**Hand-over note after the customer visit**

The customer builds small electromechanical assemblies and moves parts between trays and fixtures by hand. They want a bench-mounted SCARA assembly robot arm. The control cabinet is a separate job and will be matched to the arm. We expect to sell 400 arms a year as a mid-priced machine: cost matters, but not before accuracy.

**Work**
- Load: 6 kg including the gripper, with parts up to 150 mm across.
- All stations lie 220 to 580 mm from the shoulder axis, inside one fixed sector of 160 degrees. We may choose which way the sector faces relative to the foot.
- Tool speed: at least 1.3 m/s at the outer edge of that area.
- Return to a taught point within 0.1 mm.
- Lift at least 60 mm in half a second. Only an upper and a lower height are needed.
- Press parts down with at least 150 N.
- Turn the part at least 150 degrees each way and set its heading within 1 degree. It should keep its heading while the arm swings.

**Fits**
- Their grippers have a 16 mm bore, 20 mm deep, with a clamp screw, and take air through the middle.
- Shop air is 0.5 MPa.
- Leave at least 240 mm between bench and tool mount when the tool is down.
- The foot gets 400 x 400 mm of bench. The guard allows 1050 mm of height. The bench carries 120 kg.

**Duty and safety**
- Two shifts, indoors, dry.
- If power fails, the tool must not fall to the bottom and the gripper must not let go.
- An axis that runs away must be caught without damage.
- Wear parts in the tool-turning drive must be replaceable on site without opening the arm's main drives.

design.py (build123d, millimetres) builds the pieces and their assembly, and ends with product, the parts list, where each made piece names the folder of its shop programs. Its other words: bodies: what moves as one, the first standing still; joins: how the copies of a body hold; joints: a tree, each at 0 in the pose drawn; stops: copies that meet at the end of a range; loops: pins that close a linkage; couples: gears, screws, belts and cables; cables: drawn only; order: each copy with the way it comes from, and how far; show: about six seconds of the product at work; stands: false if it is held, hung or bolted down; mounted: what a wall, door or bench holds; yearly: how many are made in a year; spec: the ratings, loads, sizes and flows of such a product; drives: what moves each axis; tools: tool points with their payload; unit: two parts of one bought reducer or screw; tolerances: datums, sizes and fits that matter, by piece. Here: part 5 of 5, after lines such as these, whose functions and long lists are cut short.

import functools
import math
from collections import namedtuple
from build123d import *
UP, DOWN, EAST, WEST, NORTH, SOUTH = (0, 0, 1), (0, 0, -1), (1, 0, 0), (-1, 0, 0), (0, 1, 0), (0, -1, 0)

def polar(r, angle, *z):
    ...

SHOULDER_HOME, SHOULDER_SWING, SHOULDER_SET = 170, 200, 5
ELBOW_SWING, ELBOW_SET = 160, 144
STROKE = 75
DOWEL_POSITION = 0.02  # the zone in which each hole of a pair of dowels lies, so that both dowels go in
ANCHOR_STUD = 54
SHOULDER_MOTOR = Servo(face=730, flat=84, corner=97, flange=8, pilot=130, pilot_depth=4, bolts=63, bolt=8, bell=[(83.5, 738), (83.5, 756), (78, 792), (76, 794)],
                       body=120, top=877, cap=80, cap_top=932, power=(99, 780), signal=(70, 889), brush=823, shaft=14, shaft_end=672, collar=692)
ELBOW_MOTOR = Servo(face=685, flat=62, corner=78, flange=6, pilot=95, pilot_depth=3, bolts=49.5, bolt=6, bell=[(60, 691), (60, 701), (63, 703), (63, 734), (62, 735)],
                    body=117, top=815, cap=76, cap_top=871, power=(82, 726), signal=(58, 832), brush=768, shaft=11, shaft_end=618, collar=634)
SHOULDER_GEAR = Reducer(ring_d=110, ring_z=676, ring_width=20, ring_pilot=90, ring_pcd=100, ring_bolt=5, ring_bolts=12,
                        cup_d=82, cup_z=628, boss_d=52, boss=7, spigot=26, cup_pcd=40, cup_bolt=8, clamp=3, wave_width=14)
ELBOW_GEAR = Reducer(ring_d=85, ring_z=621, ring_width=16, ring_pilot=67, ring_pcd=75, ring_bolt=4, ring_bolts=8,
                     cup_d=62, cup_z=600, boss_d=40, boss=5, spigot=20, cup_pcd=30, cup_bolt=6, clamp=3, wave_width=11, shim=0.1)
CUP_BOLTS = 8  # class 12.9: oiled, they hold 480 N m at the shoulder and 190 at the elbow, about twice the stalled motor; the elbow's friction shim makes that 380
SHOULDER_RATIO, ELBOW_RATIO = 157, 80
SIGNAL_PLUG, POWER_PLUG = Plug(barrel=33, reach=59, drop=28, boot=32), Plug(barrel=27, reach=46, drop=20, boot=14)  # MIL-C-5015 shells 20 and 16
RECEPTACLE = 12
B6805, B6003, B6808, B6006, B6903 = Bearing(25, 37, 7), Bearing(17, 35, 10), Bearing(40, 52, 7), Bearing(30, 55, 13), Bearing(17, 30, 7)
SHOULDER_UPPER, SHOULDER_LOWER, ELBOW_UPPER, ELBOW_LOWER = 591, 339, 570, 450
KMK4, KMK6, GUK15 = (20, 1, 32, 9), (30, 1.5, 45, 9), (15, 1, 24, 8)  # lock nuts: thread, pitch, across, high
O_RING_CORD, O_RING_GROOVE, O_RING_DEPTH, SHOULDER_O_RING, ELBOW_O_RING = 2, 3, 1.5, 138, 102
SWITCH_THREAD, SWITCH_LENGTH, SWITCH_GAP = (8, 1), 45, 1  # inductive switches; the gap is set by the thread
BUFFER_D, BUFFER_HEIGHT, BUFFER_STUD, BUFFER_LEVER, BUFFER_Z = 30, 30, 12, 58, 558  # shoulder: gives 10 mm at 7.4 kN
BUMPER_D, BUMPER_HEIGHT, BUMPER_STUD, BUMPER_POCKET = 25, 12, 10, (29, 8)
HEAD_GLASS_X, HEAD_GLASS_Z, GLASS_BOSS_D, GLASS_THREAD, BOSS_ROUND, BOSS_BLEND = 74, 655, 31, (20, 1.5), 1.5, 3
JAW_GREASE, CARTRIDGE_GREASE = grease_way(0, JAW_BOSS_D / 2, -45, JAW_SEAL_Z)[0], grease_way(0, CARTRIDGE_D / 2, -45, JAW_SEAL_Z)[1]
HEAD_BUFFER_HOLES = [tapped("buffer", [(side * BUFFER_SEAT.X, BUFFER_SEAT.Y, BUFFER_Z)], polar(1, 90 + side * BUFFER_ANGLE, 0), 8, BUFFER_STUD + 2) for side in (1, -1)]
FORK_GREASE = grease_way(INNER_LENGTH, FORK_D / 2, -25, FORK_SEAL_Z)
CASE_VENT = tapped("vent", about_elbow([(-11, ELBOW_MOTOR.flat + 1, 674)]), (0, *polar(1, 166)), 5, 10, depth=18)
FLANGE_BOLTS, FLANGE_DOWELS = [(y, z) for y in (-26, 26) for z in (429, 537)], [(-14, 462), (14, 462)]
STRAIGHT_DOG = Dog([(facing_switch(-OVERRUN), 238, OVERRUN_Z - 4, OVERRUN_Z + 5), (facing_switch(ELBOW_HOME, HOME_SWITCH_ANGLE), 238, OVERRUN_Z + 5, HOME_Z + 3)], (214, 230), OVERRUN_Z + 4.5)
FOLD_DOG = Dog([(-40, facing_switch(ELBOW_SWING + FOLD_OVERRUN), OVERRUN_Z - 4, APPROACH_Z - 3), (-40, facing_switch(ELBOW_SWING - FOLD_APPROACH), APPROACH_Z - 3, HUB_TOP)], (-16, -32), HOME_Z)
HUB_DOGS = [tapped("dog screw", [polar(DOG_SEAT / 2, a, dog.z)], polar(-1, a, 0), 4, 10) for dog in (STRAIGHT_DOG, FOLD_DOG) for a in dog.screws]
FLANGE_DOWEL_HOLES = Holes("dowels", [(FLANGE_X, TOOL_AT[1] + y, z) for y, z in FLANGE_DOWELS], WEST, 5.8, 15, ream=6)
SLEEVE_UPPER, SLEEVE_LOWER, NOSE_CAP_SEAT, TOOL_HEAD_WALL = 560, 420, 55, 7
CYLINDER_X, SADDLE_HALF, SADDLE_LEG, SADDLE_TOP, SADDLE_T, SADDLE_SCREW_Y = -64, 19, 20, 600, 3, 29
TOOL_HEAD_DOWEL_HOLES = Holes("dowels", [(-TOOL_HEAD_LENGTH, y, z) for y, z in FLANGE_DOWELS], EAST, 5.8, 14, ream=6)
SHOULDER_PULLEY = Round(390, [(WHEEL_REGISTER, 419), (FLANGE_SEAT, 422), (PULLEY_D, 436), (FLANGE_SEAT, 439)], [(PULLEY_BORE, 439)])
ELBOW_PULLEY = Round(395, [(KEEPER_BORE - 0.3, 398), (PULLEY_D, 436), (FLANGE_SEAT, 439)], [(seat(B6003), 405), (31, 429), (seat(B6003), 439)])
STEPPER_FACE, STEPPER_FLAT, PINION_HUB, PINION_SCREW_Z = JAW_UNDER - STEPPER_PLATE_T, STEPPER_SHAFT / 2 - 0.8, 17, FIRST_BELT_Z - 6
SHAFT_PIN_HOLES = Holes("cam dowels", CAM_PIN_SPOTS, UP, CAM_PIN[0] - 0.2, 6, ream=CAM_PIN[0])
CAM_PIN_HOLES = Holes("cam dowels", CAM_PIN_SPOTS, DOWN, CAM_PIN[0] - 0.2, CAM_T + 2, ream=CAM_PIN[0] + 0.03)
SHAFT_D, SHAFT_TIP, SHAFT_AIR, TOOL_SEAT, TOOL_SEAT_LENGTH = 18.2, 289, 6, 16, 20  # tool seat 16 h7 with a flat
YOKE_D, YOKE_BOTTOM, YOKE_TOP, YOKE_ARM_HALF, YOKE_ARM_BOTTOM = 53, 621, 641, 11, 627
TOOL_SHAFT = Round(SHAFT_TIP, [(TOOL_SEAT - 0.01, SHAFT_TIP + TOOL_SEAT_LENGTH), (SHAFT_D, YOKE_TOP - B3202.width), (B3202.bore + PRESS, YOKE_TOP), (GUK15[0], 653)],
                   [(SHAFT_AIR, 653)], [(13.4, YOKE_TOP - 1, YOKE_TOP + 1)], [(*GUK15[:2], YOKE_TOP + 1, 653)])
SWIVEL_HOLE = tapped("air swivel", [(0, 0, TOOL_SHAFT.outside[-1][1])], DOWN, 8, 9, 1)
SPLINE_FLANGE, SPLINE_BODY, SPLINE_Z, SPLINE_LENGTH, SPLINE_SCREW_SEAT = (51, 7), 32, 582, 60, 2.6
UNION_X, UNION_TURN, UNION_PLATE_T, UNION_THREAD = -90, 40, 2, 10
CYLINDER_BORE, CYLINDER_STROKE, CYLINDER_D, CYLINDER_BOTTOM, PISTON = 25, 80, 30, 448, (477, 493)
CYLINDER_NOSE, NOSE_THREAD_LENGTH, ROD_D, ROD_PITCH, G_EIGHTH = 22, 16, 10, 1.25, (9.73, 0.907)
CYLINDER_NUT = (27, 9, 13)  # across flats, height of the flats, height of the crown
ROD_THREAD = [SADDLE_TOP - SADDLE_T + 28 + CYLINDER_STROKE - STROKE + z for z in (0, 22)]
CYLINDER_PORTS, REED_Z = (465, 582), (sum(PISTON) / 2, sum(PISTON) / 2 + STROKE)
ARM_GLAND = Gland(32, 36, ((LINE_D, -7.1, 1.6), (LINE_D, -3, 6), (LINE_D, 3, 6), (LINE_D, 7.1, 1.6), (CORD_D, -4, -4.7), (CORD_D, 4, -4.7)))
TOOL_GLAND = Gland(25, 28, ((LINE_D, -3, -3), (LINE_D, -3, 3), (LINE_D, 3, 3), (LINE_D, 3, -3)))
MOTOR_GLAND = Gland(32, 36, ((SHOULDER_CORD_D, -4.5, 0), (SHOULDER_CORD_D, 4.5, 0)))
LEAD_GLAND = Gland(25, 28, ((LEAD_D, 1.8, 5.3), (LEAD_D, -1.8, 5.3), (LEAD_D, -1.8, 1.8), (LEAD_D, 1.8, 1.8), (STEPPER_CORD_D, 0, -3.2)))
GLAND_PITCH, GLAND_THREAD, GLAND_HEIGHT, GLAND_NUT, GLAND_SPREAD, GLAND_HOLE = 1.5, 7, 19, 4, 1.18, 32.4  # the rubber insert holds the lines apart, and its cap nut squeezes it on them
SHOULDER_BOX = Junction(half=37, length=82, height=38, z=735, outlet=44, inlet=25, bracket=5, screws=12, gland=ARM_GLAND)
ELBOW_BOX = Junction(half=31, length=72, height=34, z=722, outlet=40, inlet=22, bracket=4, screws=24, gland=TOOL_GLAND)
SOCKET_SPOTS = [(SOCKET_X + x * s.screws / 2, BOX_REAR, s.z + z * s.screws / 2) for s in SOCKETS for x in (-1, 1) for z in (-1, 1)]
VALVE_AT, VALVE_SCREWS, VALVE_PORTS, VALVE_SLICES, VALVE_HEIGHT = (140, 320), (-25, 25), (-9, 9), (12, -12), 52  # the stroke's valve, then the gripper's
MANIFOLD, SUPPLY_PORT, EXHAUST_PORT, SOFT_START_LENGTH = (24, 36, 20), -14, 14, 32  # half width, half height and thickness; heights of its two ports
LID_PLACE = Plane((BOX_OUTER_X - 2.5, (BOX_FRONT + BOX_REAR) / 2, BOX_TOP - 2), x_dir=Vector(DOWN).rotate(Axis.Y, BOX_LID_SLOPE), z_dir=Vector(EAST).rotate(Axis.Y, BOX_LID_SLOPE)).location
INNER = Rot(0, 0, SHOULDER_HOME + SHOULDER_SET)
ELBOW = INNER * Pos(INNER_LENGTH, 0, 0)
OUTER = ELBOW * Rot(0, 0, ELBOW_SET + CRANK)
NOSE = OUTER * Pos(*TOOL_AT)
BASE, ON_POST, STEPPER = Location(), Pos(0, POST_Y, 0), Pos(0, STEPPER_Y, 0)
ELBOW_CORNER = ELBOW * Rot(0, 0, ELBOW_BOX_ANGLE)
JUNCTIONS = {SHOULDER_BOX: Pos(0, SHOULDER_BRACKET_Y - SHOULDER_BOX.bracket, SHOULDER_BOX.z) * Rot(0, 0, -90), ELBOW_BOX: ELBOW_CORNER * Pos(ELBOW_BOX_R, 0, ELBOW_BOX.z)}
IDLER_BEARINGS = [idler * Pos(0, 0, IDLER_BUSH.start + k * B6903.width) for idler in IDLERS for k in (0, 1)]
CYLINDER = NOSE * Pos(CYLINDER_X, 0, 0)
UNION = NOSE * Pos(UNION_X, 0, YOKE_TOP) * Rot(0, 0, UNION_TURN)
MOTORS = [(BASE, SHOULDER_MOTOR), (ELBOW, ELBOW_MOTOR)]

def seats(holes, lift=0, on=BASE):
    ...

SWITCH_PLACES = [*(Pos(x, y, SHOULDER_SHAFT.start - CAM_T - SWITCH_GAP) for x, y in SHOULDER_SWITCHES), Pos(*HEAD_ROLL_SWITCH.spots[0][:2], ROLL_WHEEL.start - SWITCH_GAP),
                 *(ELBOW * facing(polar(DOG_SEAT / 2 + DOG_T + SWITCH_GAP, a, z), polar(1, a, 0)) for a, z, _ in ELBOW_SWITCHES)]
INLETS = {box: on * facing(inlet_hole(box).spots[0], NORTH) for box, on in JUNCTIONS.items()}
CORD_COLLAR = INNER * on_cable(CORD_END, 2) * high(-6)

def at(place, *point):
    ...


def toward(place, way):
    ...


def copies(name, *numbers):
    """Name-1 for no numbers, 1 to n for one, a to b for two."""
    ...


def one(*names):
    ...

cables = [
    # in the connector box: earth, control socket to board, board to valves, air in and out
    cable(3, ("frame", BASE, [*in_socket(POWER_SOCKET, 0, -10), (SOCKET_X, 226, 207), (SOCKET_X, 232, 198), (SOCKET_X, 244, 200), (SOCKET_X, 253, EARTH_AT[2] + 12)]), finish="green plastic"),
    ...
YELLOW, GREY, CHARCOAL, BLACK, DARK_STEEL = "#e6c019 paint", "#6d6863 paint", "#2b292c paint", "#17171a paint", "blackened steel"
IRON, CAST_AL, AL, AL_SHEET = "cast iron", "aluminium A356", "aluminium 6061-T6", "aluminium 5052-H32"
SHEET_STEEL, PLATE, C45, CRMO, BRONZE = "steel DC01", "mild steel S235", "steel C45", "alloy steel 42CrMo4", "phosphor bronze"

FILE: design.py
MADE = {
    "Pedestal": (IRON, GREY), "Post": (PLATE, "steel"), "Post cap": (AL, "aluminium"), "Head": (CAST_AL, "#55514f paint"),
    "Inner link": (CAST_AL, YELLOW), "Outer link": (CAST_AL, YELLOW), "Tool head": (CAST_AL, YELLOW),
    "Bearing cartridge": (C45, DARK_STEEL), "Shoulder shaft": (CRMO, "steel"), "Elbow shaft": (CRMO, "steel"), "Shoulder clamp ring": (C45, DARK_STEEL), "Elbow clamp ring": (C45, DARK_STEEL),
    "Roll wheel": (AL, "aluminium"), "Shoulder pulley": (AL, "aluminium"), "Elbow pulley": (AL, "aluminium"), "Tool pulley": (AL, "aluminium"),
    "Pulley sleeve": (C45, "steel"), "Shoulder spacer": (C45, "steel"), "Elbow spacer": (C45, "steel"), "Idler bush": (C45, "steel"), "Roll sleeve": (C45, "steel"), "Sleeve bush": (BRONZE, "bronze"),
    "Nose cap": (C45, DARK_STEEL), "Yoke": (AL, "#222124 paint"), "Yoke cover": (SHEET_STEEL, DARK_STEEL), "Union plate": (SHEET_STEEL, DARK_STEEL), "Cylinder saddle": (SHEET_STEEL, DARK_STEEL),
    "Stepper plate": (PLATE, "zinc steel"), "Switch cam": (SHEET_STEEL, "zinc steel"), "Switch bracket": (SHEET_STEEL, "zinc steel"),
    "Hood": (SHEET_STEEL, GREY), "Hood front": (SHEET_STEEL, GREY), "Connector box": (SHEET_STEEL, "#4a423c paint"), "Box lid": (SHEET_STEEL, "#332f2c paint"),
    "Link cover": (AL_SHEET, YELLOW), "Cable plate": (SHEET_STEEL, DARK_STEEL), "Name plate": (AL_SHEET, "#251d14 paint"),
    "Shoulder box": (AL, CHARCOAL), "Shoulder lid": (AL_SHEET, CHARCOAL), "Elbow box": (AL, CHARCOAL), "Elbow lid": (AL_SHEET, CHARCOAL),
    "Shoulder bracket": (PLATE, BLACK), "Elbow bracket": (PLATE, BLACK), "Interface board": ("FR4", "green plastic"),
    "Grease dish": (C45, "steel"), "Seal sleeve": (C45, "steel"), "Shoulder collar": (C45, "steel"), "Elbow collar": (C45, "steel"),
    "Belt keeper": (SHEET_STEEL, "zinc steel"), "Rating plate": (AL_SHEET, "#77736e paint"), "Serial plate": (AL_SHEET, "#7d776a paint"),
    "Straight dog": (SHEET_STEEL, "zinc steel"), "Fold dog": (SHEET_STEEL, "zinc steel"),
}
FLANGED = ["Shoulder pulley", "Tool pulley"]
BLACK_SCREWS = {
    "ISO4762 M3x6": ["Bonding screw"], "ISO4762 M3x8": ["Yoke cover screw", "Junction lid screw", "Board screw", "Base socket screw"], "ISO4762 M3x10": ["Cable plate screw"], "ISO4762 M3x16": ["Wheel screw"], "ISO4762 M4x8": ["Lid stud"], "ISO4762 M4x10": ["Spline nut screw"],
    "ISO4762 M4x12": ["Switch bracket screw", "Cartridge screw", "Elbow box screw"], "ISO4762 M4x16": ["Line clamp screw"], "ISO4762 M4x25": ["Elbow ring screw", "Distributor screw"], "ISO4762 M5x12": ["Wave generator screw", "Stepper screw"],
    "ISO4762 M5x16": ["Bracket screw"], "ISO4762 M5x30": ["Shoulder ring screw", "Idler screw"], "ISO4762 M6x12": ["End screw", "Saddle screw"],
    "ISO4762 M6x16": ["Elbow cup screw"], "ISO4762 M6x20": ["Elbow motor screw", "Stepper plate screw"], "ISO4762 M6x30": ["Tool head screw"], "ISO4762 M8x16": ["Connector box screw"],
    "ISO4762 M8x20": ["Shoulder cup screw"], "ISO4762 M8x25": ["Shoulder motor screw"], "ISO4762 M8x35": ["Hub clamp screw"], "ISO4762 M8x40": ["Root clamp screw"], "ISO4762 M12x50": ["Head clamp screw"],
    "ISO4026 M4x4": ["Motor pulley screw"], "ISO4026 M5x10": ["Post cap screw"], "ISO4026 M6x8": ["Home flag"], "ISO4026 M8x20": ["Shaft set screw", "Post screw"],
    "ISO10642 M3x10": ["Nose cap screw"], "ISO7380 M3x8": ["Link cover screw", "Keeper screw"], "ISO7380 M4x12": ["Junction screw"], "ISO4032 M6": ["Tool head nut", "Stop nut"],
}
BRIGHT_PARTS = {
    "ISO7380 M4x6": ["Lid screw"], "ISO7380 M4x8": ["Hood screw", "Valve screw"], "ISO7380 M4x10": ["Earth stud", "Dog screw"], "ISO4032 M4": ["Earth nut", "Lid stud nut"], "ISO4035 M10x1.25": ["Rod nut"], "ISO4032 M12": ["Anchor nut"], "ISO4035 M8x1": ["Switch nut"],
    "ISO7089 M5": ["Idler washer"], "ISO7089 M6": ["Stepper plate washer"], "ISO2338 6x20": ["Head dowel"], "ISO2338 3x8": ["Cam dowel"],
    "CLINCH M3": ["Base socket nut"], "CLINCH M4": ["Lid nut"], "STANDOFF M3x10": ["Board standoff"],
    "BEARING 6805": ["Shoulder pulley bearing outer", "Shoulder pulley bearing inner"], "BEARING 6003": ["Elbow pulley bearing outer", "Elbow pulley bearing inner"],
    "BEARING 6903": ["Idler bearing outer", "Idler bearing inner"],
}


def thread(male, d, pitch, start, end):
    return {"male": male, "d": d, "pitch": pitch, "from": list(start), "to": list(end)}


def upright(male, d, pitch, z0, z1):
    return thread(male, d, pitch, (0, 0, z0), (0, 0, z1))


def unit(name, grams, finish="steel", material="steel", *threads):
    return {"bought": name, "finish": finish, "material": material, "grams": grams, **({"threads": list(threads)} if threads else {})}


def socket_thread(plug, reach, z, male=True):
    return thread(male, plug.barrel - 3, 1.4, (-reach - 3, 0, z), (-reach - RECEPTACLE, 0, z))


def gland_unit(gland, lines, grams):
    return unit(f"cable gland M{gland.thread}x{GLAND_PITCH} with an insert for {lines}", grams, "black plastic", "PA6", upright(True, gland.thread, GLAND_PITCH, -GLAND_THREAD, 0))


def drive_parts(joint, motor, name, reducer, case, armature, ring_grams, cup_grams, wave_grams):
    return {
        f"{joint} motor": unit(name, case, BLACK, "steel", socket_thread(POWER_PLUG, *motor.power)),
        f"{joint} armature": unit(name, armature, "copper", "steel", upright(False, 5, 0.8, motor.shaft_end, motor.shaft_end + 13)),
        f"{joint} motor bearing": unit(name, 40), f"{joint} encoder": unit(name, 220, "green plastic"), f"{joint} code disc": unit(name, 90, "brass"),
        f"{joint} motor cap": unit(name, 240, BLACK, "aluminium", socket_thread(SIGNAL_PLUG, *motor.signal)),
        f"{joint} ring gear": unit(reducer, ring_grams), f"{joint} flexspline": unit(reducer, cup_grams), f"{joint} wave generator": unit(reducer, wave_grams),
    }


GLASS, CYLINDER_NAME, STEPPER_NAME = "oil sight glass M20x1.5", "double-acting air cylinder ISO 6432, bore 25, stroke 80, cushioned, magnetic piston", "hybrid stepper motor NEMA 34, 1.8 deg, 1.4 N m, 2.8 A"
SPLINE = f"hollow ball spline set NB SSPF20, shaft {SHAFT_D} h7, nut {SPLINE_BODY} x {SPLINE_LENGTH} with flange {SPLINE_FLANGE[0]}, ground and preloaded, ends machined"
PLUG_20, PLUG_16, OLIVE = "right-angle plug MS3108 shell 20, 17 pins, with clamp and boot", "right-angle plug MS3108 shell 16, 3 pins 22 A, with clamp and boot", "#4b473c paint"
pieces = {
    **{name: {"folder": name.lower().replace(" ", "_"), "material": material, "finish": finish, **({"set": True} if name in FLANGED else {})} for name, (material, finish) in MADE.items()},
    **{name: {"bought": size, "finish": DARK_STEEL} for size, names in BLACK_SCREWS.items() for name in names},
    **{name: {"bought": size, "finish": "zinc steel"} if size.startswith("ISO7380") else {"bought": size} for size, names in BRIGHT_PARTS.items() for name in names},
    **drive_parts("Shoulder", SHOULDER_MOTOR, "DC servo motor 75 V 250 W, 0.8 N m, with long shaft, shaft seal, tachogenerator and 500-line encoder with index and line drivers", "strain wave reducer set with Oldham coupling, size 32, 157:1", 5600, 1440, 580, 220, 360),
    **drive_parts("Elbow", ELBOW_MOTOR, "DC servo motor 75 V 150 W, 0.5 N m, with long shaft, shaft seal, tachogenerator and 500-line encoder with index and line drivers", "strain wave reducer set with Oldham coupling, size 25, 80:1", 3700, 1170, 290, 90, 170),
    "Shoulder bearing cup": unit("cup of tapered roller bearing 32009, 45 x 75 x 20", 120), "Shoulder bearing cone": unit("cone of tapered roller bearing 32009, 45 x 75 x 20", 220),
    "Elbow bearing cup": unit("cup of tapered roller bearing 32007, 35 x 62 x 18", 80), "Elbow bearing cone": unit("cone of tapered roller bearing 32007, 35 x 62 x 18", 140),
    "Lower bearing cup": unit("tapered roller bearing 32005, 25 x 47 x 15", 40), "Lower bearing cone": unit("tapered roller bearing 32005, 25 x 47 x 15", 70),
    "Upper sleeve bearing outer": unit("ball bearing 6808-2RS, 40 x 52 x 7", 21), "Upper sleeve bearing inner": unit("ball bearing 6808-2RS, 40 x 52 x 7", 12),
    "Lower sleeve bearing outer": unit("ball bearing 6006-2RS, 30 x 55 x 13", 80), "Lower sleeve bearing inner": unit("ball bearing 6006-2RS, 30 x 55 x 13", 40),
    "Yoke bearing outer": unit("double-row angular contact ball bearing 3202-2RS, 15 x 35 x 15.9", 44), "Yoke bearing inner": unit("double-row angular contact ball bearing 3202-2RS, 15 x 35 x 15.9", 22),
    "Shoulder seal": unit("radial shaft seal NBR 45 x 60 x 7", 12, "black rubber", "rubber NBR"), "Elbow seal": unit("radial shaft seal NBR 35 x 47 x 7", 9, "black rubber", "rubber NBR"),
    "Grease seal": unit("lip seal NBR 35 x 42 x 4", 3, "black rubber", "rubber NBR"), "Grease nipple": unit("grease nipple DIN 71412 A M6x1", 2.5, "zinc steel", "steel", upright(True, 6, 1, -5, 0.5)),
    "Shoulder O-ring": {"bought": f"ORING {SHOULDER_O_RING}x{O_RING_CORD}", "material": "rubber NBR"}, "Elbow O-ring": {"bought": f"ORING {ELBOW_O_RING}x{O_RING_CORD}", "material": "rubber NBR"},
    "Shaft nut": unit("self-locking shaft nut KMK4, M20x1", 30, "steel", "steel", upright(False, *KMK4[:2], 0, KMK4[3])),
    "Sleeve nut": unit("self-locking shaft nut KMK6, M30x1.5", 60, "steel", "steel", upright(False, *KMK6[:2], 0, KMK6[3])),
    "Tool shaft nut": unit("self-locking shaft nut GUK M15x1", 15, DARK_STEEL, "steel", upright(False, *GUK15[:2], 0, GUK15[3])),
    "Shim pack": unit("precision shim rings 25 x 30, about 1 mm in all", 1.7),
    "Friction shim": unit("diamond-coated friction shim 20.2 x 40 x 0.1 with eight holes of 6.6", 0.5),
    "End washer": unit("washer DIN 440, 6.6 x 22 x 2", 5), "Motor end washer": unit("washer DIN 440, 5.5 x 18 x 2", 4), "Anchor washer": unit("washer DIN 440, 13.5 x 44 x 4", 43, "zinc steel"),
    "Anchor bolt": unit("round-head anchor bolt M12", 45, "zinc steel"),
    "Anchor stud": unit("anchor stud M12", 42, "zinc steel", "steel", upright(True, 12, 1.75, 0, ANCHOR_STUD)),
    "Stop screw": unit("threaded stud DIN 976 M6x70 with a hexagon socket", 12, DARK_STEEL, "steel", upright(True, 6, 1, -70, 0)),
    "Pulley key": unit("parallel key DIN 6885 A 4 x 4 x 16", 1.9), "Pulley flange": unit("timing pulley flange 66 x 56 x 1", 7.5, "zinc steel"),
    "Motor pulley": unit("timing pulley T5, 15 teeth, flanged, bore 9.5, tapped M4", 20, "aluminium", "aluminium", thread(False, 4, 0.7, (STEPPER_FLAT, 0, PINION_SCREW_Z), (PINION_HUB / 2, 0, PINION_SCREW_Z))),
    **{name: unit(f"toothed belt 12 T5 x {length}", length / 35, "#6a3a1c rubber", "rubber CR") for name, length in (("Motor belt", 380), ("Inner belt", 1000), ("Outer belt", 700))},
    "Stepper": unit(STEPPER_NAME, 1400, BLACK), "Stepper rotor": unit(STEPPER_NAME, 450),
    "Spline nut": unit(SPLINE, 250, "#5c5a5e paint"),
    "Tool shaft": unit(SPLINE, 620, "#77726a paint", "bearing steel 100Cr6", upright(True, *TOOL_SHAFT.threads[0]), upright(False, *SWIVEL_HOLE.thread[:2], SWIVEL_HOLE.spots[0][2] - SWIVEL_HOLE.thread[2], SWIVEL_HOLE.spots[0][2])),
    "Air cylinder": unit(CYLINDER_NAME, 190, "steel", "stainless steel 304", upright(True, CYLINDER_NOSE, 1.5, SADDLE_TOP - 2, SADDLE_TOP - SADDLE_T + NOSE_THREAD_LENGTH),
                         *(thread(False, *G_EIGHTH, (-CYLINDER_D / 2, 0, z), (8 - CYLINDER_D / 2, 0, z)) for z in CYLINDER_PORTS)),
    "Piston rod": unit(CYLINDER_NAME, 120, "chrome", "steel", upright(True, ROD_D, ROD_PITCH, *ROD_THREAD)),
    "Cylinder nut": unit("crowned mounting nut M22x1.5", 22, "zinc steel", "steel", upright(False, CYLINDER_NOSE, 1.5, 0, CYLINDER_NUT[2])),
    "Throttle": unit("pilot-operated check valve with one-way exhaust throttle, G1/8 for 6 mm tube, with knurled knob", 36, "brass", "brass", thread(True, *G_EIGHTH, (0, 0, 0), (6, 0, 0))),
    "Reed switch": unit("reed switch 24 V with band clamp", 12, "black plastic", "PA6"),
    "Bulkhead union": unit("bulkhead elbow union M10x1 for 6 mm tube", 30, "brass", "brass", upright(True, UNION_THREAD, 1, 0, 8)),
    "Union nut": unit("bulkhead nut M10x1", 3, "brass", "brass", upright(False, UNION_THREAD, 1, 0, 4)),
    "Air swivel": unit("rotary air union M8x1 for 6 mm tube", 25, "brass", "brass", upright(True, 8, 1, -7, 0)),
    **{name: unit(f"nylon cable tie 7.6 x {length}", 1, "white plastic", "PA6") for name, length in (("Cable tie", 100), ("Inlet tie", 120), ("Trunk tie", 150))},
    "Lead tie": unit("nylon cable tie, 4.8 wide", 0.4, "white plastic", "PA6"),
    "Tube collar": unit("nylon sleeve for 6 mm tube", 0.6, "white plastic", "PA6"), "Cord collar": unit("nylon marker sleeve for 8 mm cord", 0.6, "white plastic", "PA6"),
    "Valve island": unit("manifold, 24 V 1.8 W coils: a 5/3 exhaust-centre valve with a throttle in its supply, and a bistable 5/2 valve with one outlet plugged", 400, "aluminium", "aluminium",
                         *(thread(False, 4, 0.7, (0, y, 0), (0, y, 9)) for y in VALVE_SCREWS), thread(False, *G_EIGHTH, *((x - MANIFOLD[0], SUPPLY_PORT, MANIFOLD[2] / 2) for x in (0, 8)))),
    "Soft-start valve": unit("soft-start fitting G1/8 for 6 mm tube; it opens fully at half the supply pressure", 28, "brass", "brass", upright(True, *G_EIGHTH, -6, 0)),
    "Silencer": unit("sintered bulkhead silencer M10x1 for 6 mm tube", 22, "brass", "brass", upright(True, UNION_THREAD, 1, 0, 8)),
    "Proximity switch": unit("inductive proximity switch M8x1 for steel only, range 2 mm, 24 V PNP, normally closed", 14, "chrome", "brass", upright(True, *SWITCH_THREAD, -SWITCH_LENGTH, 0)),
    "Shoulder buffer": unit("urethane buffer 30 x 30 on an M8 stud, 90 Shore A", 36, "black rubber", "TPU", upright(True, 8, 1.25, -BUFFER_STUD, 0)),
    "Elbow stop pin": unit("hardened dowel ISO 8734 A 16 x 60", 94), "Elbow stop sleeve": unit("urethane sleeve 16 x 50 x 34, 80 Shore A", 72, "black rubber", "TPU"),
    "Bumper": unit("urethane bumper 25 x 12 on an M6 stud, 80 Shore A", 12, "black rubber", "TPU", upright(True, 6, 1, -BUMPER_STUD, 0)),
    "Sight glass ring": unit(GLASS, 9, "brass", "brass", upright(True, *GLASS_THREAD, -10.5, -0.5)), "Sight glass": unit(GLASS, 2, "#b4591e plastic", "glass"),
    "Oil plug": unit("screw plug DIN 906 M8x1", 2.5, DARK_STEEL, "steel", upright(True, 8, 1, -8, 0)),
    "Breather": unit("sintered breather plug M8x1", 7, "brass", "brass", upright(True, 8, 1, -8, 0)),
    "Vent plug": unit("flush sintered vent plug M5", 0.6, DARK_STEEL, "steel", upright(True, 5, 0.8, -5, 0)),
    "Drain cock": unit("angle drain cock M8x1", 40, "brass", "brass", upright(True, 8, 1, -8, 0)),
    "Signal plug": unit(PLUG_20, 130, OLIVE, "aluminium", socket_thread(SIGNAL_PLUG, 0, 0, False)), "Signal boot": unit(PLUG_20, 8, "black rubber", "rubber CR"),
    "Power plug": unit(PLUG_16, 80, OLIVE, "aluminium", socket_thread(POWER_PLUG, 0, 0, False)), "Power boot": unit(PLUG_16, 3, "black rubber", "rubber CR"),
    "Power socket": unit("box receptacle MS3102 22-19, 14 pins 13 A", 48, OLIVE, "aluminium"), "Control socket": unit("box receptacle MS3102 20-29, 17 pins 13 A", 42, OLIVE, "aluminium"),
    "Feedback socket": unit("box receptacle MS3102 24-28, 24 pins 13 A", 58, OLIVE, "aluminium"),
    "Earth lug": unit("ring terminal M4 for 1.5 mm2", 1, "brass", "copper"),
    "Shoulder grommet": unit("grommet 25 x 21 for a 4 mm wall", 3, "black rubber", "rubber CR"), "Elbow grommet": unit("grommet 22 x 18 for a 4 mm wall", 3, "black rubber", "rubber CR"),
    "Arm gland": gland_unit(ARM_GLAND, "four lines of 6 and two of 8", 20), "Tool gland": gland_unit(TOOL_GLAND, "four lines of 6", 12), "Motor gland": gland_unit(MOTOR_GLAND, "two lines of 9", 20),
    "Gland nut": unit("gland lock nut M32x1.5", 2, "black plastic", "PA6", upright(False, ARM_GLAND.thread, GLAND_PITCH, 0, GLAND_NUT)),
    "Lead gland": gland_unit(LEAD_GLAND, "four leads of 3.5 and one of 7", 12),
    "Lead gland nut": unit("gland lock nut M25x1.5", 1.5, "black plastic", "PA6", upright(False, LEAD_GLAND.thread, GLAND_PITCH, 0, GLAND_NUT)),
    "Line clamp": unit("saddle clamp for four lines of 6", 5, "black plastic", "PA6"),
    "Switch distributor": unit("potted sensor distributor, four M8 sockets, with a cord of 8 x 0.25 mm2", 30, "black plastic", "PA6"),
    "Reed splitter": unit("moulded Y piece of a sensor cord, for two reed switches", 1, "black plastic", "PA6"),
}

# ---------------------------------------------------------------- what moves as one
bodies = {
    "frame": one("Pedestal", "Post", "Head"),
    "shoulder rotor": one("Shoulder armature", "Shoulder code disc", "Shoulder wave generator", "Motor end washer", "Wave generator screw"),
    "inner link": [
        *one("Inner link", "Shoulder shaft", "Shoulder bearing cone", "Lower bearing cone", "Shim pack", "Shaft nut", "Shoulder flexspline", "Shoulder clamp ring", "Switch cam", "End washer", "End screw", "Shaft set screw",
             "Link cover", "Cable plate", "Name plate", "Drain cock", "Elbow seal", "Elbow bearing cup", "Elbow ring gear", "Elbow O-ring", "Elbow motor", "Elbow encoder", "Elbow motor cap", "Elbow bracket",
             "Inner belt", "Idler bush", "Idler washer", "Idler screw", "Grease dish", "Seal sleeve", "Shoulder spacer", "Shoulder collar", "Bumper", "Switch distributor"),
        *copies("Shoulder cup screw", CUP_BOLTS), *copies("Root clamp screw", 3), *copies("Link cover screw", 4), *copies("Cable plate screw", 2), *copies("Distributor screw", 2), *copies("Cam dowel", 2),
        *copies("Arm gland", 3, 4), *copies("Gland nut", 3, 4), *one("Tool gland", "Elbow grommet", "Bonding screw"),
        *copies("Shoulder pulley bearing inner", 2), *copies("Idler bearing inner", 2), *copies("Elbow ring screw", ELBOW_GEAR.ring_bolts), *copies("Elbow motor bearing", 2), *copies("Elbow motor screw", 4),
        *copies("Proximity switch", 5, 7), *copies("Elbow box screw", 2), *copies("Junction lid screw", 4, 6), *one("Elbow box", "Elbow lid", "Elbow stop pin", "Elbow stop sleeve", "Vent plug"), "Oil plug-2", "Cable tie-1", "Cord collar-1",
        *(f"{name}-2" for name in ("Lower bearing cup", "Grease seal", "Grease nipple", "Sight glass ring", "Sight glass", "Signal plug", "Signal boot", "Power plug", "Power boot"))],
    "elbow rotor": [*one("Elbow armature", "Elbow code disc", "Elbow wave generator"), "Motor end washer-2", "Wave generator screw-2"],
    "outer link": [
        *one("Outer link", "Elbow shaft", "Elbow bearing cone", "Friction shim", "Elbow flexspline", "Elbow clamp ring", "Elbow spacer", "Tool head", "Upper sleeve bearing outer", "Lower sleeve bearing outer",
             "Nose cap", "Cylinder saddle", "Air cylinder", "Cylinder nut", "Outer belt", "Elbow collar", "Straight dog", "Fold dog", "Line clamp", "Reed splitter"),
        *copies("Elbow cup screw", CUP_BOLTS), *copies("Hub clamp screw", 2), *copies("Dog screw", 4), *copies("Line clamp screw", 2), *copies("Head dowel", 2), *copies("Tool head screw", 4), *copies("Tool head nut", 4), *copies("Nose cap screw", 2),
        *copies("Saddle screw", 2), *copies("Throttle", 2), *copies("Reed switch", 2), *copies("Elbow pulley bearing inner", 2), *copies("Idler bearing inner", 3, 4),
        *(f"{name}-2" for name in ("Lower bearing cone", "Shim pack", "Grease dish", "Shaft nut", "End washer", "End screw", "Shaft set screw", "Idler bush", "Idler washer", "Idler screw"))],
    "yoke": [*one("Yoke", "Piston rod", "Yoke bearing outer", "Yoke cover", "Union plate", "Stop screw", "Stop nut", "Bulkhead union", "Union nut", "Rod nut"), *copies("Yoke cover screw", 4), *copies("Tube collar", 2)],
    "sleeve": [*one("Roll sleeve", "Upper sleeve bearing inner", "Lower sleeve bearing inner", "Sleeve bush", "Spline nut", "Tool pulley", "Pulley key", "Sleeve nut"), *copies("Spline nut screw", 4), *copies("Pulley flange", 3, 4)],
    "tool": [*one("Tool shaft", "Yoke bearing inner", "Tool shaft nut", "Air swivel"), "Tube collar-3"],
    "elbow pulley": [*one("Elbow pulley", "Belt keeper"), *copies("Keeper screw", 3), *copies("Elbow pulley bearing outer", 2)],
    "shoulder pulley": [*one("Shoulder pulley", "Pulley sleeve", "Roll wheel", "Home flag"), *copies("Wheel screw", 4), *copies("Shoulder pulley bearing outer", 2), *copies("Pulley flange", 2)],
    "stepper rotor": one("Stepper rotor", "Motor pulley", "Motor pulley screw"),
    **{f"idler {k}": [name] for k, name in enumerate(copies("Idler bearing outer", 4), 1)},
}
PRESSED = {
    "Pedestal-1": ["Post-1"], "Head-1": one("Shoulder seal", "Shoulder bearing cup"), "Bearing cartridge-1": one("Lower bearing cup", "Grease seal"),
    "Inner link-1": [*one("Elbow seal", "Elbow bearing cup", "Elbow stop pin"), "Lower bearing cup-2", "Grease seal-2"], "Elbow stop pin-1": ["Elbow stop sleeve-1"],
    "Shoulder shaft-1": ["Shoulder bearing cone-1", *copies("Cam dowel", 2)], "Elbow shaft-1": ["Elbow bearing cone-1", *copies("Elbow pulley bearing inner", 2)],
    "Pulley sleeve-1": copies("Shoulder pulley bearing outer", 2),
    "Elbow pulley-1": copies("Elbow pulley bearing outer", 2), "Outer link-1": copies("Head dowel", 2),
    "Tool head-1": one("Upper sleeve bearing outer", "Lower sleeve bearing outer"), "Roll sleeve-1": one("Upper sleeve bearing inner", "Lower sleeve bearing inner", "Sleeve bush"),
    "Yoke-1": ["Yoke bearing outer-1"], "Tool shaft-1": ["Yoke bearing inner-1"],
    "Idler bush-1": copies("Idler bearing inner", 2), "Idler bush-2": copies("Idler bearing inner", 3, 4),
    "Connector box-1": [*copies("Board standoff", 4), *copies("Base socket nut", len(SOCKET_SPOTS))], "Box lid-1": copies("Lid nut", 4),
    "Bulkhead union-1": copies("Tube collar", 2), "Air swivel-1": ["Tube collar-3"],
}
joins = [
    *([part, host, "press"] for host, parts in PRESSED.items() for part in parts),
    *([f"{name}-1", flange, "stake"] for k, name in enumerate(FLANGED) for flange in copies("Pulley flange", 2 * k + 1, 2 * k + 2)),
    ["Head-1", "Post-1", "clamp"], ["Inner link-1", "Shoulder shaft-1", "clamp"], ["Outer link-1", "Elbow shaft-1", "clamp"],
    *([switch, "Air cylinder-1", "clamp"] for switch in copies("Reed switch", 2)), ["Reed splitter-1", "Line clamp-1", "clamp"],
    ["Hood front-1", "Hood-1", "weld"],  # TIG corner seams
    ["Name plate-1", "Inner link-1", "glue"], *([plate, "Pedestal-1", "glue"] for plate in one("Rating plate", "Serial plate")),
    # set in thread-locking sealant; so is every screw in a moving link, which is not listed
    ["Home flag-1", "Roll wheel-1", "glue"],
    *([part, "Head-1", "glue"] for part in ("Proximity switch-4", "Sight glass ring-1")), *([part, "Inner link-1", "glue"] for part in (*copies("Proximity switch", 5, 7), "Sight glass ring-2")),
]


def joint(name, kind, on, moves, place, z, travel=None):
    return {"name": name, "type": kind, "on": on, "moves": moves, "at": at(place, 0, 0, z), "axis": toward(place, UP), **({"range": travel} if travel else {})}


def dowelled(holes):
    return {"features": [{"at": at(place, 0, 0, -holes.d / 2), "position": DOWEL_POSITION} for place in seats(holes)]}


# ---------------------------------------------------------------- order of assembly
def put(names, way=UP, travel=60, place=BASE):
    return {"put": [names] if isinstance(names, str) else names, "from": toward(place, way), "travel": travel}


def along(name, place, *moves):
    return {"put": [name], "path": [toward(place, move) for move in moves]}


def first(name):
    return {"put": [name]}


def laid(name, how="wound"):
    """The belts are endless. Each is hung slack round its flanged pulley, and its other end slides endwise onto one without flanges; the inner and the motor belt go in before the shoulder shaft, and are renewed past its end."""
    return {"put": [name], "in_place": how}


def group(name, *steps):
    return {"group": name, "steps": list(steps)}


def rings(name, k=1):
    return [f"{name} outer-{k}", f"{name} inner-{k}"]


def idler_steps(k):
    return [group(f"tensioner {k}", first(f"Idler bush-{k}"), put(rings("Idler bearing", 2 * k), DOWN, 20), put(rings("Idler bearing", 2 * k - 1), DOWN, 20)),
            put(f"@tensioner {k}", DOWN), put(f"Idler washer-{k}", DOWN), put(f"Idler screw-{k}", DOWN)]


def drive_steps(k, joint_name, gear):
    """Cup, ring gear and O-ring go in; the motor follows with its wave generator."""
    motor = [*one(*(f"{joint_name} {part}" for part in ("motor", "armature", "encoder", "code disc", "motor cap"))), *copies(f"{joint_name} motor bearing", 2)]
    return [put(f"{joint_name} flexspline-1", UP, 120), put(f"{joint_name} clamp ring-1", UP, 120), put(copies(f"{joint_name} cup screw", CUP_BOLTS), UP, 120),
            put(f"{joint_name} ring gear-1", UP, 80), put(copies(f"{joint_name} ring screw", gear.ring_bolts), UP, 90), put(f"{joint_name} O-ring-1", UP, 20),
            group(f"{joint_name} servo", {"put": motor}, put(f"{joint_name} wave generator-1", DOWN, 40), put(f"Motor end washer-{k}", DOWN, 40), put(f"Wave generator screw-{k}", DOWN, 40)),
            put(f"@{joint_name} servo", UP, 100)]


def lower_bearing_steps(k, sleeve, *housing):
    """All slide on from below; the nut clamps them against the shaft's shoulder, and the link comes to stand on its collar."""
    return [put(name, DOWN, 100) for name in (sleeve, f"Shim pack-{k}", *housing, [f"Lower bearing cup-{k}", f"Lower bearing cone-{k}"], f"Grease dish-{k}", f"Shaft nut-{k}")]


def junction_steps(joint_name, box, screws, *underneath):
    return group(f"{joint_name} junction", first(f"{joint_name} box-1"), put(f"{joint_name} grommet-1", UP, 12, INLETS[box]), put(list(underneath), DOWN, 12),
                 put(f"{joint_name} bracket-1", WEST, 40, JUNCTIONS[box]), put(screws, WEST, 20, JUNCTIONS[box]))


order = [
    first("Pedestal-1"), put(copies("Anchor stud", 2), UP, 80), put(copies("Anchor washer", 4)), put(copies("Anchor nut", 2)), put(copies("Anchor bolt", 2), UP, 80),
    put(one("Rating plate", "Serial plate"), EAST, 20), put("Post-1", UP, 120), put("Post screw-1", EAST, 40),
    put("Head-1", UP, 560), put(copies("Head clamp screw", 3), EAST), put("Post cap-1", UP, 30), put("Post cap screw-1", NORTH, 20),
    put("Shoulder seal-1", UP, 160), put("Shoulder bearing cup-1", UP, 150), put("Grease nipple-1", -Vector(JAW_GREASE.way), 20),

    *(put(f"Shoulder buffer-{k}", -Vector(holes.way), 20) for k, holes in enumerate(HEAD_BUFFER_HOLES, 1)), put("Proximity switch-4", DOWN),
    # the inner link, with its pulley and belt, goes into the jaws; a short mandrel holds the pulley in it until the shaft pushes that out
    group("pulley bearings", first("Pulley sleeve-1"), put(rings("Shoulder pulley bearing", 2), UP, 20), put("Shoulder spacer-1", DOWN), put(rings("Shoulder pulley bearing"), DOWN, 20)),
    group("shoulder double pulley", first("Shoulder pulley-1"), put("Pulley flange-1", DOWN, 40), put("Pulley flange-2", UP, 10),
          put("Roll wheel-1", DOWN, 20), put("@pulley bearings", DOWN, 70), put(copies("Wheel screw", 4), DOWN, 30), put("Home flag-1", DOWN, 20)),
    group("link cover", first("Link cover-1"), put("Arm gland-4", DOWN, 12), put("Gland nut-4", UP, 10)), group("cable plate", first("Cable plate-1"), put("Arm gland-3", DOWN, 12), put("Gland nut-3", UP, 10)),
    group("inner arm", first("Inner link-1"), put("Elbow seal-1", UP, 140), put("Elbow bearing cup-1", UP, 130), put("Grease seal-2", DOWN, 70), put("Grease nipple-2", -Vector(FORK_GREASE[0].way), 20, INNER),
          *(put(name, UP, 130, place) for name, place in zip(copies("Proximity switch", 5, 7), SWITCH_PLACES[4:])), put("Bumper-1", NORTH, 30, INNER),
          put("Switch distributor-1", UP, 130), put(copies("Distributor screw", 2), UP, 130),
          put("Elbow stop pin-1", UP, 40), put("Elbow stop sleeve-1", UP, 45), put("Name plate-1", NORTH, 20, INNER), put("@link cover", UP, 130), put(copies("Link cover screw", 4), UP, 130),
          put("@cable plate", UP, 130), put(copies("Cable plate screw", 2), UP, 130), put("Shoulder collar-1", DOWN), laid("Inner belt-1"), put("@shoulder double pulley", DOWN)),
    laid("Motor belt-1"), put("@inner arm", SOUTH, 200),
    group("shoulder spindle", first("Shoulder shaft-1"), put("Shoulder bearing cone-1", DOWN, 300), put(copies("Cam dowel", 2), DOWN, 20)),
    group("cartridge", first("Bearing cartridge-1"), put("Grease seal-1", DOWN, 50)),
    put("@shoulder spindle", UP, 420), *lower_bearing_steps(1, "Seal sleeve-1", "@cartridge", copies("Cartridge screw", 3)),
    put("Shaft set screw-1", NORTH, 50, INNER), put(copies("Root clamp screw", 3), NORTH, 80, INNER),
    *drive_steps(1, "Shoulder", SHOULDER_GEAR), put(copies("Shoulder motor screw", 4), UP, 50),
    group("spindle", first("Roll sleeve-1"), put("Sleeve bush-1", DOWN, 30), put(rings("Upper sleeve bearing"), DOWN, 190)),
    group("tool pulley", first("Tool pulley-1"), put("Pulley flange-3", DOWN, 10), put("Pulley flange-4", UP, 20)),
    group("stroke cylinder", {"put": one("Air cylinder", "Piston rod")}, put("Reed switch-2", DOWN, 120), put("Reed switch-1", DOWN), put(copies("Throttle", 2), WEST, 20, NOSE), put("Cylinder saddle-1", UP, 90), put("Cylinder nut-1")),
    group("yoke", first("Yoke-1"), put(rings("Yoke bearing"), UP, 20), put("Yoke cover-1", UP, 20), put(copies("Yoke cover screw", 4), UP, 20), put("Stop screw-1", UP, 80), put("Stop nut-1", UP, 20)),
    group("union", first("Union plate-1"), put("Bulkhead union-1", DOWN, 30), put("Union nut-1", UP, 20), put("Tube collar-1", UP, 20), put("Tube collar-2", WEST, 20, UNION)),
    group("outer arm", first("Outer link-1"), put(copies("Head dowel", 2), EAST, 20, OUTER),
          *(put(name, polar(1, sum(dog.screws) / 2, 0), 20, OUTER) for name, dog in zip(one("Straight dog", "Fold dog"), (STRAIGHT_DOG, FOLD_DOG))),
          *(put(f"Dog screw-{k}", -Vector(holes.way), 20, OUTER) for k, holes in enumerate(HUB_DOGS, 1)),
          put("Tool head-1", EAST, 30, OUTER), put(copies("Tool head screw", 4), WEST, 40, OUTER),
          *(along(f"Tool head nut-{k}", NOSE, (12, 0, 0), (0, y, 0)) for k, (y, _) in enumerate(FLANGE_BOLTS, 1)),
          put("@spindle", UP, 200), put(rings("Lower sleeve bearing"), DOWN, 50), along("Pulley key-1", NOSE, (3, 0, 0), (0, 0, -40)), put("@tool pulley", DOWN, 40), put("Sleeve nut-1", DOWN, 20),
          put("Nose cap-1", UP, 20), put(copies("Nose cap screw", 2), UP, 20), put(one("Spline nut", "Tool shaft"), UP, 310), put(copies("Spline nut screw", 4), UP, 30),
          put("@stroke cylinder", UP, 150), put("@yoke", UP, 80), put("Tool shaft nut-1", UP, 20),
          put("@union", UP, 50), put("Rod nut-1", UP, 20), put(copies("Saddle screw", 2), UP, 30), put("Air swivel-1", UP, 20), put("Tube collar-3", UP, 20)),
    # elbow
    group("elbow spindle", first("Elbow shaft-1"), put("Elbow bearing cone-1", DOWN, 200)),
    put("@outer arm", NORTH, 150, INNER), put("@elbow spindle", UP, 300), *lower_bearing_steps(2, "Elbow collar-1"),
    put("Shaft set screw-2", WEST, 40, OUTER), put(copies("Hub clamp screw", 2), WEST, 70, OUTER),
    put("Friction shim-1", UP, 120), *drive_steps(2, "Elbow", ELBOW_GEAR), junction_steps("Elbow", ELBOW_BOX, copies("Elbow box screw", 2), "Tool gland-1", "Bonding screw-1"),
    put("@Elbow junction", EAST, 50, ELBOW_CORNER), put(copies("Elbow motor screw", 4), UP, 30),
    # roll train
    group("elbow double pulley", first("Elbow pulley-1"), put(rings("Elbow pulley bearing", 2), UP, 20), put("Elbow spacer-1", DOWN, 40), put(rings("Elbow pulley bearing"), DOWN, 20)),
    put("@elbow double pulley", DOWN), put("End washer-2", DOWN, 20), put("End screw-2", DOWN, 20), laid("Outer belt-1"),
    put("Belt keeper-1", DOWN, 20), put(copies("Keeper screw", 3), DOWN, 20), *idler_steps(1), *idler_steps(2),
    group("roll motor", first("Stepper plate-1"), put(one("Stepper", "Stepper rotor"), DOWN, 50), put(copies("Stepper screw", 4), DOWN, 20), put("Motor pulley-1", UP, 30), put("Motor pulley screw-1", EAST, 20)),
    put("@roll motor", DOWN, 120), put(copies("Stepper plate washer", 4), DOWN, 20), put(copies("Stepper plate screw", 4), DOWN, 30),
    put("Switch cam-1", DOWN, 20), put("End washer-1", DOWN, 20), put("End screw-1", DOWN, 20),
    group("shoulder switches", first("Switch bracket-1"), put(copies("Proximity switch", 3), DOWN, 40), put(copies("Switch nut", 3), DOWN, 30)),
    put("@shoulder switches", DOWN), put(copies("Switch bracket screw", 2), EAST, 20),
    # oil fittings, boxes, plugs and covers
    put(one("Sight glass ring", "Sight glass"), EAST, 20), put(["Oil plug-1", "Oil plug-3", "Breather-1"], WEST, 20), put(["Sight glass ring-2", "Sight glass-2"], NORTH, 20, INNER), put(["Oil plug-2", "Drain cock-1"], NORTH, 20, INNER),
    put("Vent plug-1", [-v for v in CASE_VENT.way], 20, INNER),
    junction_steps("Shoulder", SHOULDER_BOX, copies("Junction screw", 2), "Arm gland-2"), put("@Shoulder junction", SOUTH, 30),
    put(copies("Bracket screw", 2), SOUTH, 30), put(one("Shoulder lid", "Elbow lid"), UP, 20), put(copies("Junction lid screw", 6), UP, 20),
    *(put([f"{kind} plug-{k}", f"{kind} boot-{k}"], WEST, 20, place) for k, (place, _) in enumerate(MOTORS, 1) for kind in ("Power", "Signal")),
    group("hood", first("Hood-1"), put("Hood front-1", SOUTH, 20)), put("@hood", SOUTH, 290), put(copies("Hood screw", 2), EAST, 20), put(copies("Hood screw", 3, 4), WEST, 20),
    group("valves", first("Valve island-1"), put("Soft-start valve-1", NORTH, 20)),
    group("connector box", first("Connector box-1"), put(copies("Board standoff", 4), EAST, 20), put(copies("Base socket nut", len(SOCKET_SPOTS)), SOUTH, 10),
          put(one("Arm gland", "Motor gland"), UP, 12), put(copies("Gland nut", 2), DOWN, 10), put("@valves", WEST, 120), put(copies("Valve screw", 2), EAST, 20),
          put("Interface board-1", WEST, 120), put(copies("Board screw", 4), WEST, 120), put([*one("Power socket", "Control socket", "Feedback socket", "Silencer"), "Bulkhead union-2"], NORTH, 30),
          put(copies("Base socket screw", len(SOCKET_SPOTS)), NORTH, 20), put(copies("Union nut", 2, 3), SOUTH, 25), put("Lead gland-1", UP, 12), put("Lead gland nut-1", DOWN, 10),
          put("Earth stud-1", NORTH, 20), *(put(name, SOUTH, 20) for name in ("Earth nut-1", "Earth lug-1", "Earth nut-2"))),
    put("@connector box", WEST, 40), put(copies("Connector box screw", 2), WEST, 130),
    group("box lid", first("Box lid-1"), put(copies("Lid nut", 2), NORTH, 10), put(copies("Lid nut", 3, 4), SOUTH, 10), put("Lid stud-1", DOWN, 20, LID_PLACE), put("Lid stud nut-1", UP, 20, LID_PLACE)),
    put("@box lid", WEST, 40), put(copies("Lid screw", 2), SOUTH, 20), put(copies("Lid screw", 3, 4), NORTH, 20),
    put("Reed splitter-1", UP, 15), put("Line clamp-1", UP, 20), put(copies("Line clamp screw", 2), UP, 20),
    *(laid(tie, "tied") for tie in [*one("Inlet tie", "Trunk tie", "Cable tie"), *copies("Lead tie", 2)]), put("Cord collar-1", DOWN, 15, CORD_COLLAR),
]

product = {
    "name": "7535 SCARA assembly robot",
    "yearly": 400,
    "pieces": pieces,
    "bodies": bodies,
    "joins": joins,
    "joints": [
        joint("shoulder", "hinge", "frame", "inner link", BASE, SHOULDER_UPPER + 8, [-SHOULDER_SET, SHOULDER_SWING - SHOULDER_SET]),
        joint("elbow", "hinge", "inner link", "outer link", ELBOW, ELBOW_UPPER + 8, [-ELBOW_SET, ELBOW_SWING - ELBOW_SET]),
        joint("stroke", "slide", "outer link", "yoke", CYLINDER, PISTON[1], [0, STROKE]),
        joint("roll", "hinge", "outer link", "sleeve", NOSE, SLEEVE_UPPER + 5, [-180, 180]),
        joint("spline", "slide", "sleeve", "tool", NOSE, SPLINE_Z - 20, [0, STROKE]),
        joint("shoulder rotor", "hinge", "frame", "shoulder rotor", BASE, SHOULDER_MOTOR.face + 7),
        joint("elbow rotor", "hinge", "inner link", "elbow rotor", ELBOW, ELBOW_MOTOR.face + 7),
        joint("elbow pulley", "hinge", "outer link", "elbow pulley", ELBOW, ELBOW_PULLEY.start + 5),
        joint("shoulder pulley", "hinge", "inner link", "shoulder pulley", BASE, SHOULDER_PULLEY.start + 3),
        joint("stepper", "hinge", "frame", "stepper rotor", STEPPER, STEPPER_FACE - 5),
        *(joint(f"idler {k}", "hinge", "inner link" if k < 3 else "outer link", f"idler {k}", place, B6903.width / 2) for k, place in enumerate(IDLER_BEARINGS, 1)),
    ],
    "loops": [{"between": ["yoke", "tool"], "at": at(NOSE, 0, 0, YOKE_TOP - 5), "axis": list(UP)}],
    "stops": [{"joint": "stroke", "at": 0, "between": one("Stop screw", "Nose cap")}, {"joint": "stroke", "at": STROKE, "between": one("Piston rod", "Air cylinder")}],
    "couples": [
        {"follows": "shoulder rotor", "drive": "shoulder", "ratio": -SHOULDER_RATIO, "between": one("Shoulder wave generator", "Shoulder flexspline"), "unit": True},
        {"follows": "elbow rotor", "drive": "elbow", "ratio": -ELBOW_RATIO, "between": one("Elbow wave generator", "Elbow flexspline"), "unit": True},
        {"follows": "elbow pulley", "drive": "roll", "between": one("Elbow pulley", "Tool pulley"), "belt": "Outer belt-1"},
        {"follows": "shoulder pulley", "drive": "elbow pulley", "between": one("Shoulder pulley", "Elbow pulley"), "belt": "Inner belt-1"},
        {"follows": "stepper", "drive": "shoulder pulley", "between": one("Motor pulley", "Roll wheel"), "belt": "Motor belt-1"},
    ],
    "drives": [
        {"joint": "shoulder", "by": one("Shoulder motor", "Shoulder armature"), "rated": 90, "peak": 150, "speed": 90, "brake": False},
        {"joint": "elbow", "by": one("Elbow motor", "Elbow armature"), "rated": 30, "peak": 60, "speed": 150, "brake": False},
        {"joint": "stroke", "by": one("Air cylinder", "Piston rod"), "rated": 200, "peak": 245, "speed": 200, "brake": False},
        {"joint": "roll", "by": one("Stepper", "Stepper rotor"), "rated": 4, "peak": 5.4, "speed": 240, "brake": False, "with": "elbow"},  # its belts pass the shoulder as well, so that the tool keeps its heading in both swings
    ],
    "tools": [{"on": "Tool shaft-1", "at": at(NOSE, 0, 0, SHAFT_TIP), "payload_kg": 6}],
    "tolerances": {"Outer link": dowelled(FLANGE_DOWEL_HOLES), "Tool head": dowelled(TOOL_HEAD_DOWEL_HOLES), "Shoulder shaft": dowelled(SHAFT_PIN_HOLES), "Switch cam": dowelled(CAM_PIN_HOLES)},
    "cables": cables,
    "order": order,
    "show": [
        {"move": {"stroke": STROKE}, "seconds": 0.4},
        {"move": {"shoulder": 45, "elbow": -90, "roll": 45}, "seconds": 1.1},
        {"move": {"stroke": 0}, "seconds": 0.4},
        {"move": {"stroke": STROKE}, "seconds": 0.4},
        {"move": {"shoulder": 110, "elbow": -120, "roll": -120}, "seconds": 1.3},
        {"move": {"stroke": 0}, "seconds": 0.4},
        {"move": {"stroke": STROKE}, "seconds": 0.4},
        {"move": {"shoulder": 0, "elbow": 0, "roll": 0}, "seconds": 2},
        {"move": {"stroke": 0}, "seconds": 0.4},
    ],
    "stands": False,
    "mounted": ["Pedestal-1", *copies("Anchor stud", 2), *copies("Anchor bolt", 2)],
    "spec": {
        "grams": 100000,  # the manipulator without its controller
        "loads": [{"on": "Tool shaft-1", "newtons": 60, "way": list(DOWN), "at": at(NOSE, 0, 0, SHAFT_TIP)}],  # the rated 6 kg
        "flows": [{"of": "air", "bar": 5, "in": at(NOSE, 0, 0, TOOL_SHAFT.outside[-1][1] + 25), "out": at(NOSE, 0, 0, SHAFT_TIP + 2), "bore": 3}],  # down the tool shaft to the gripper
    },
}
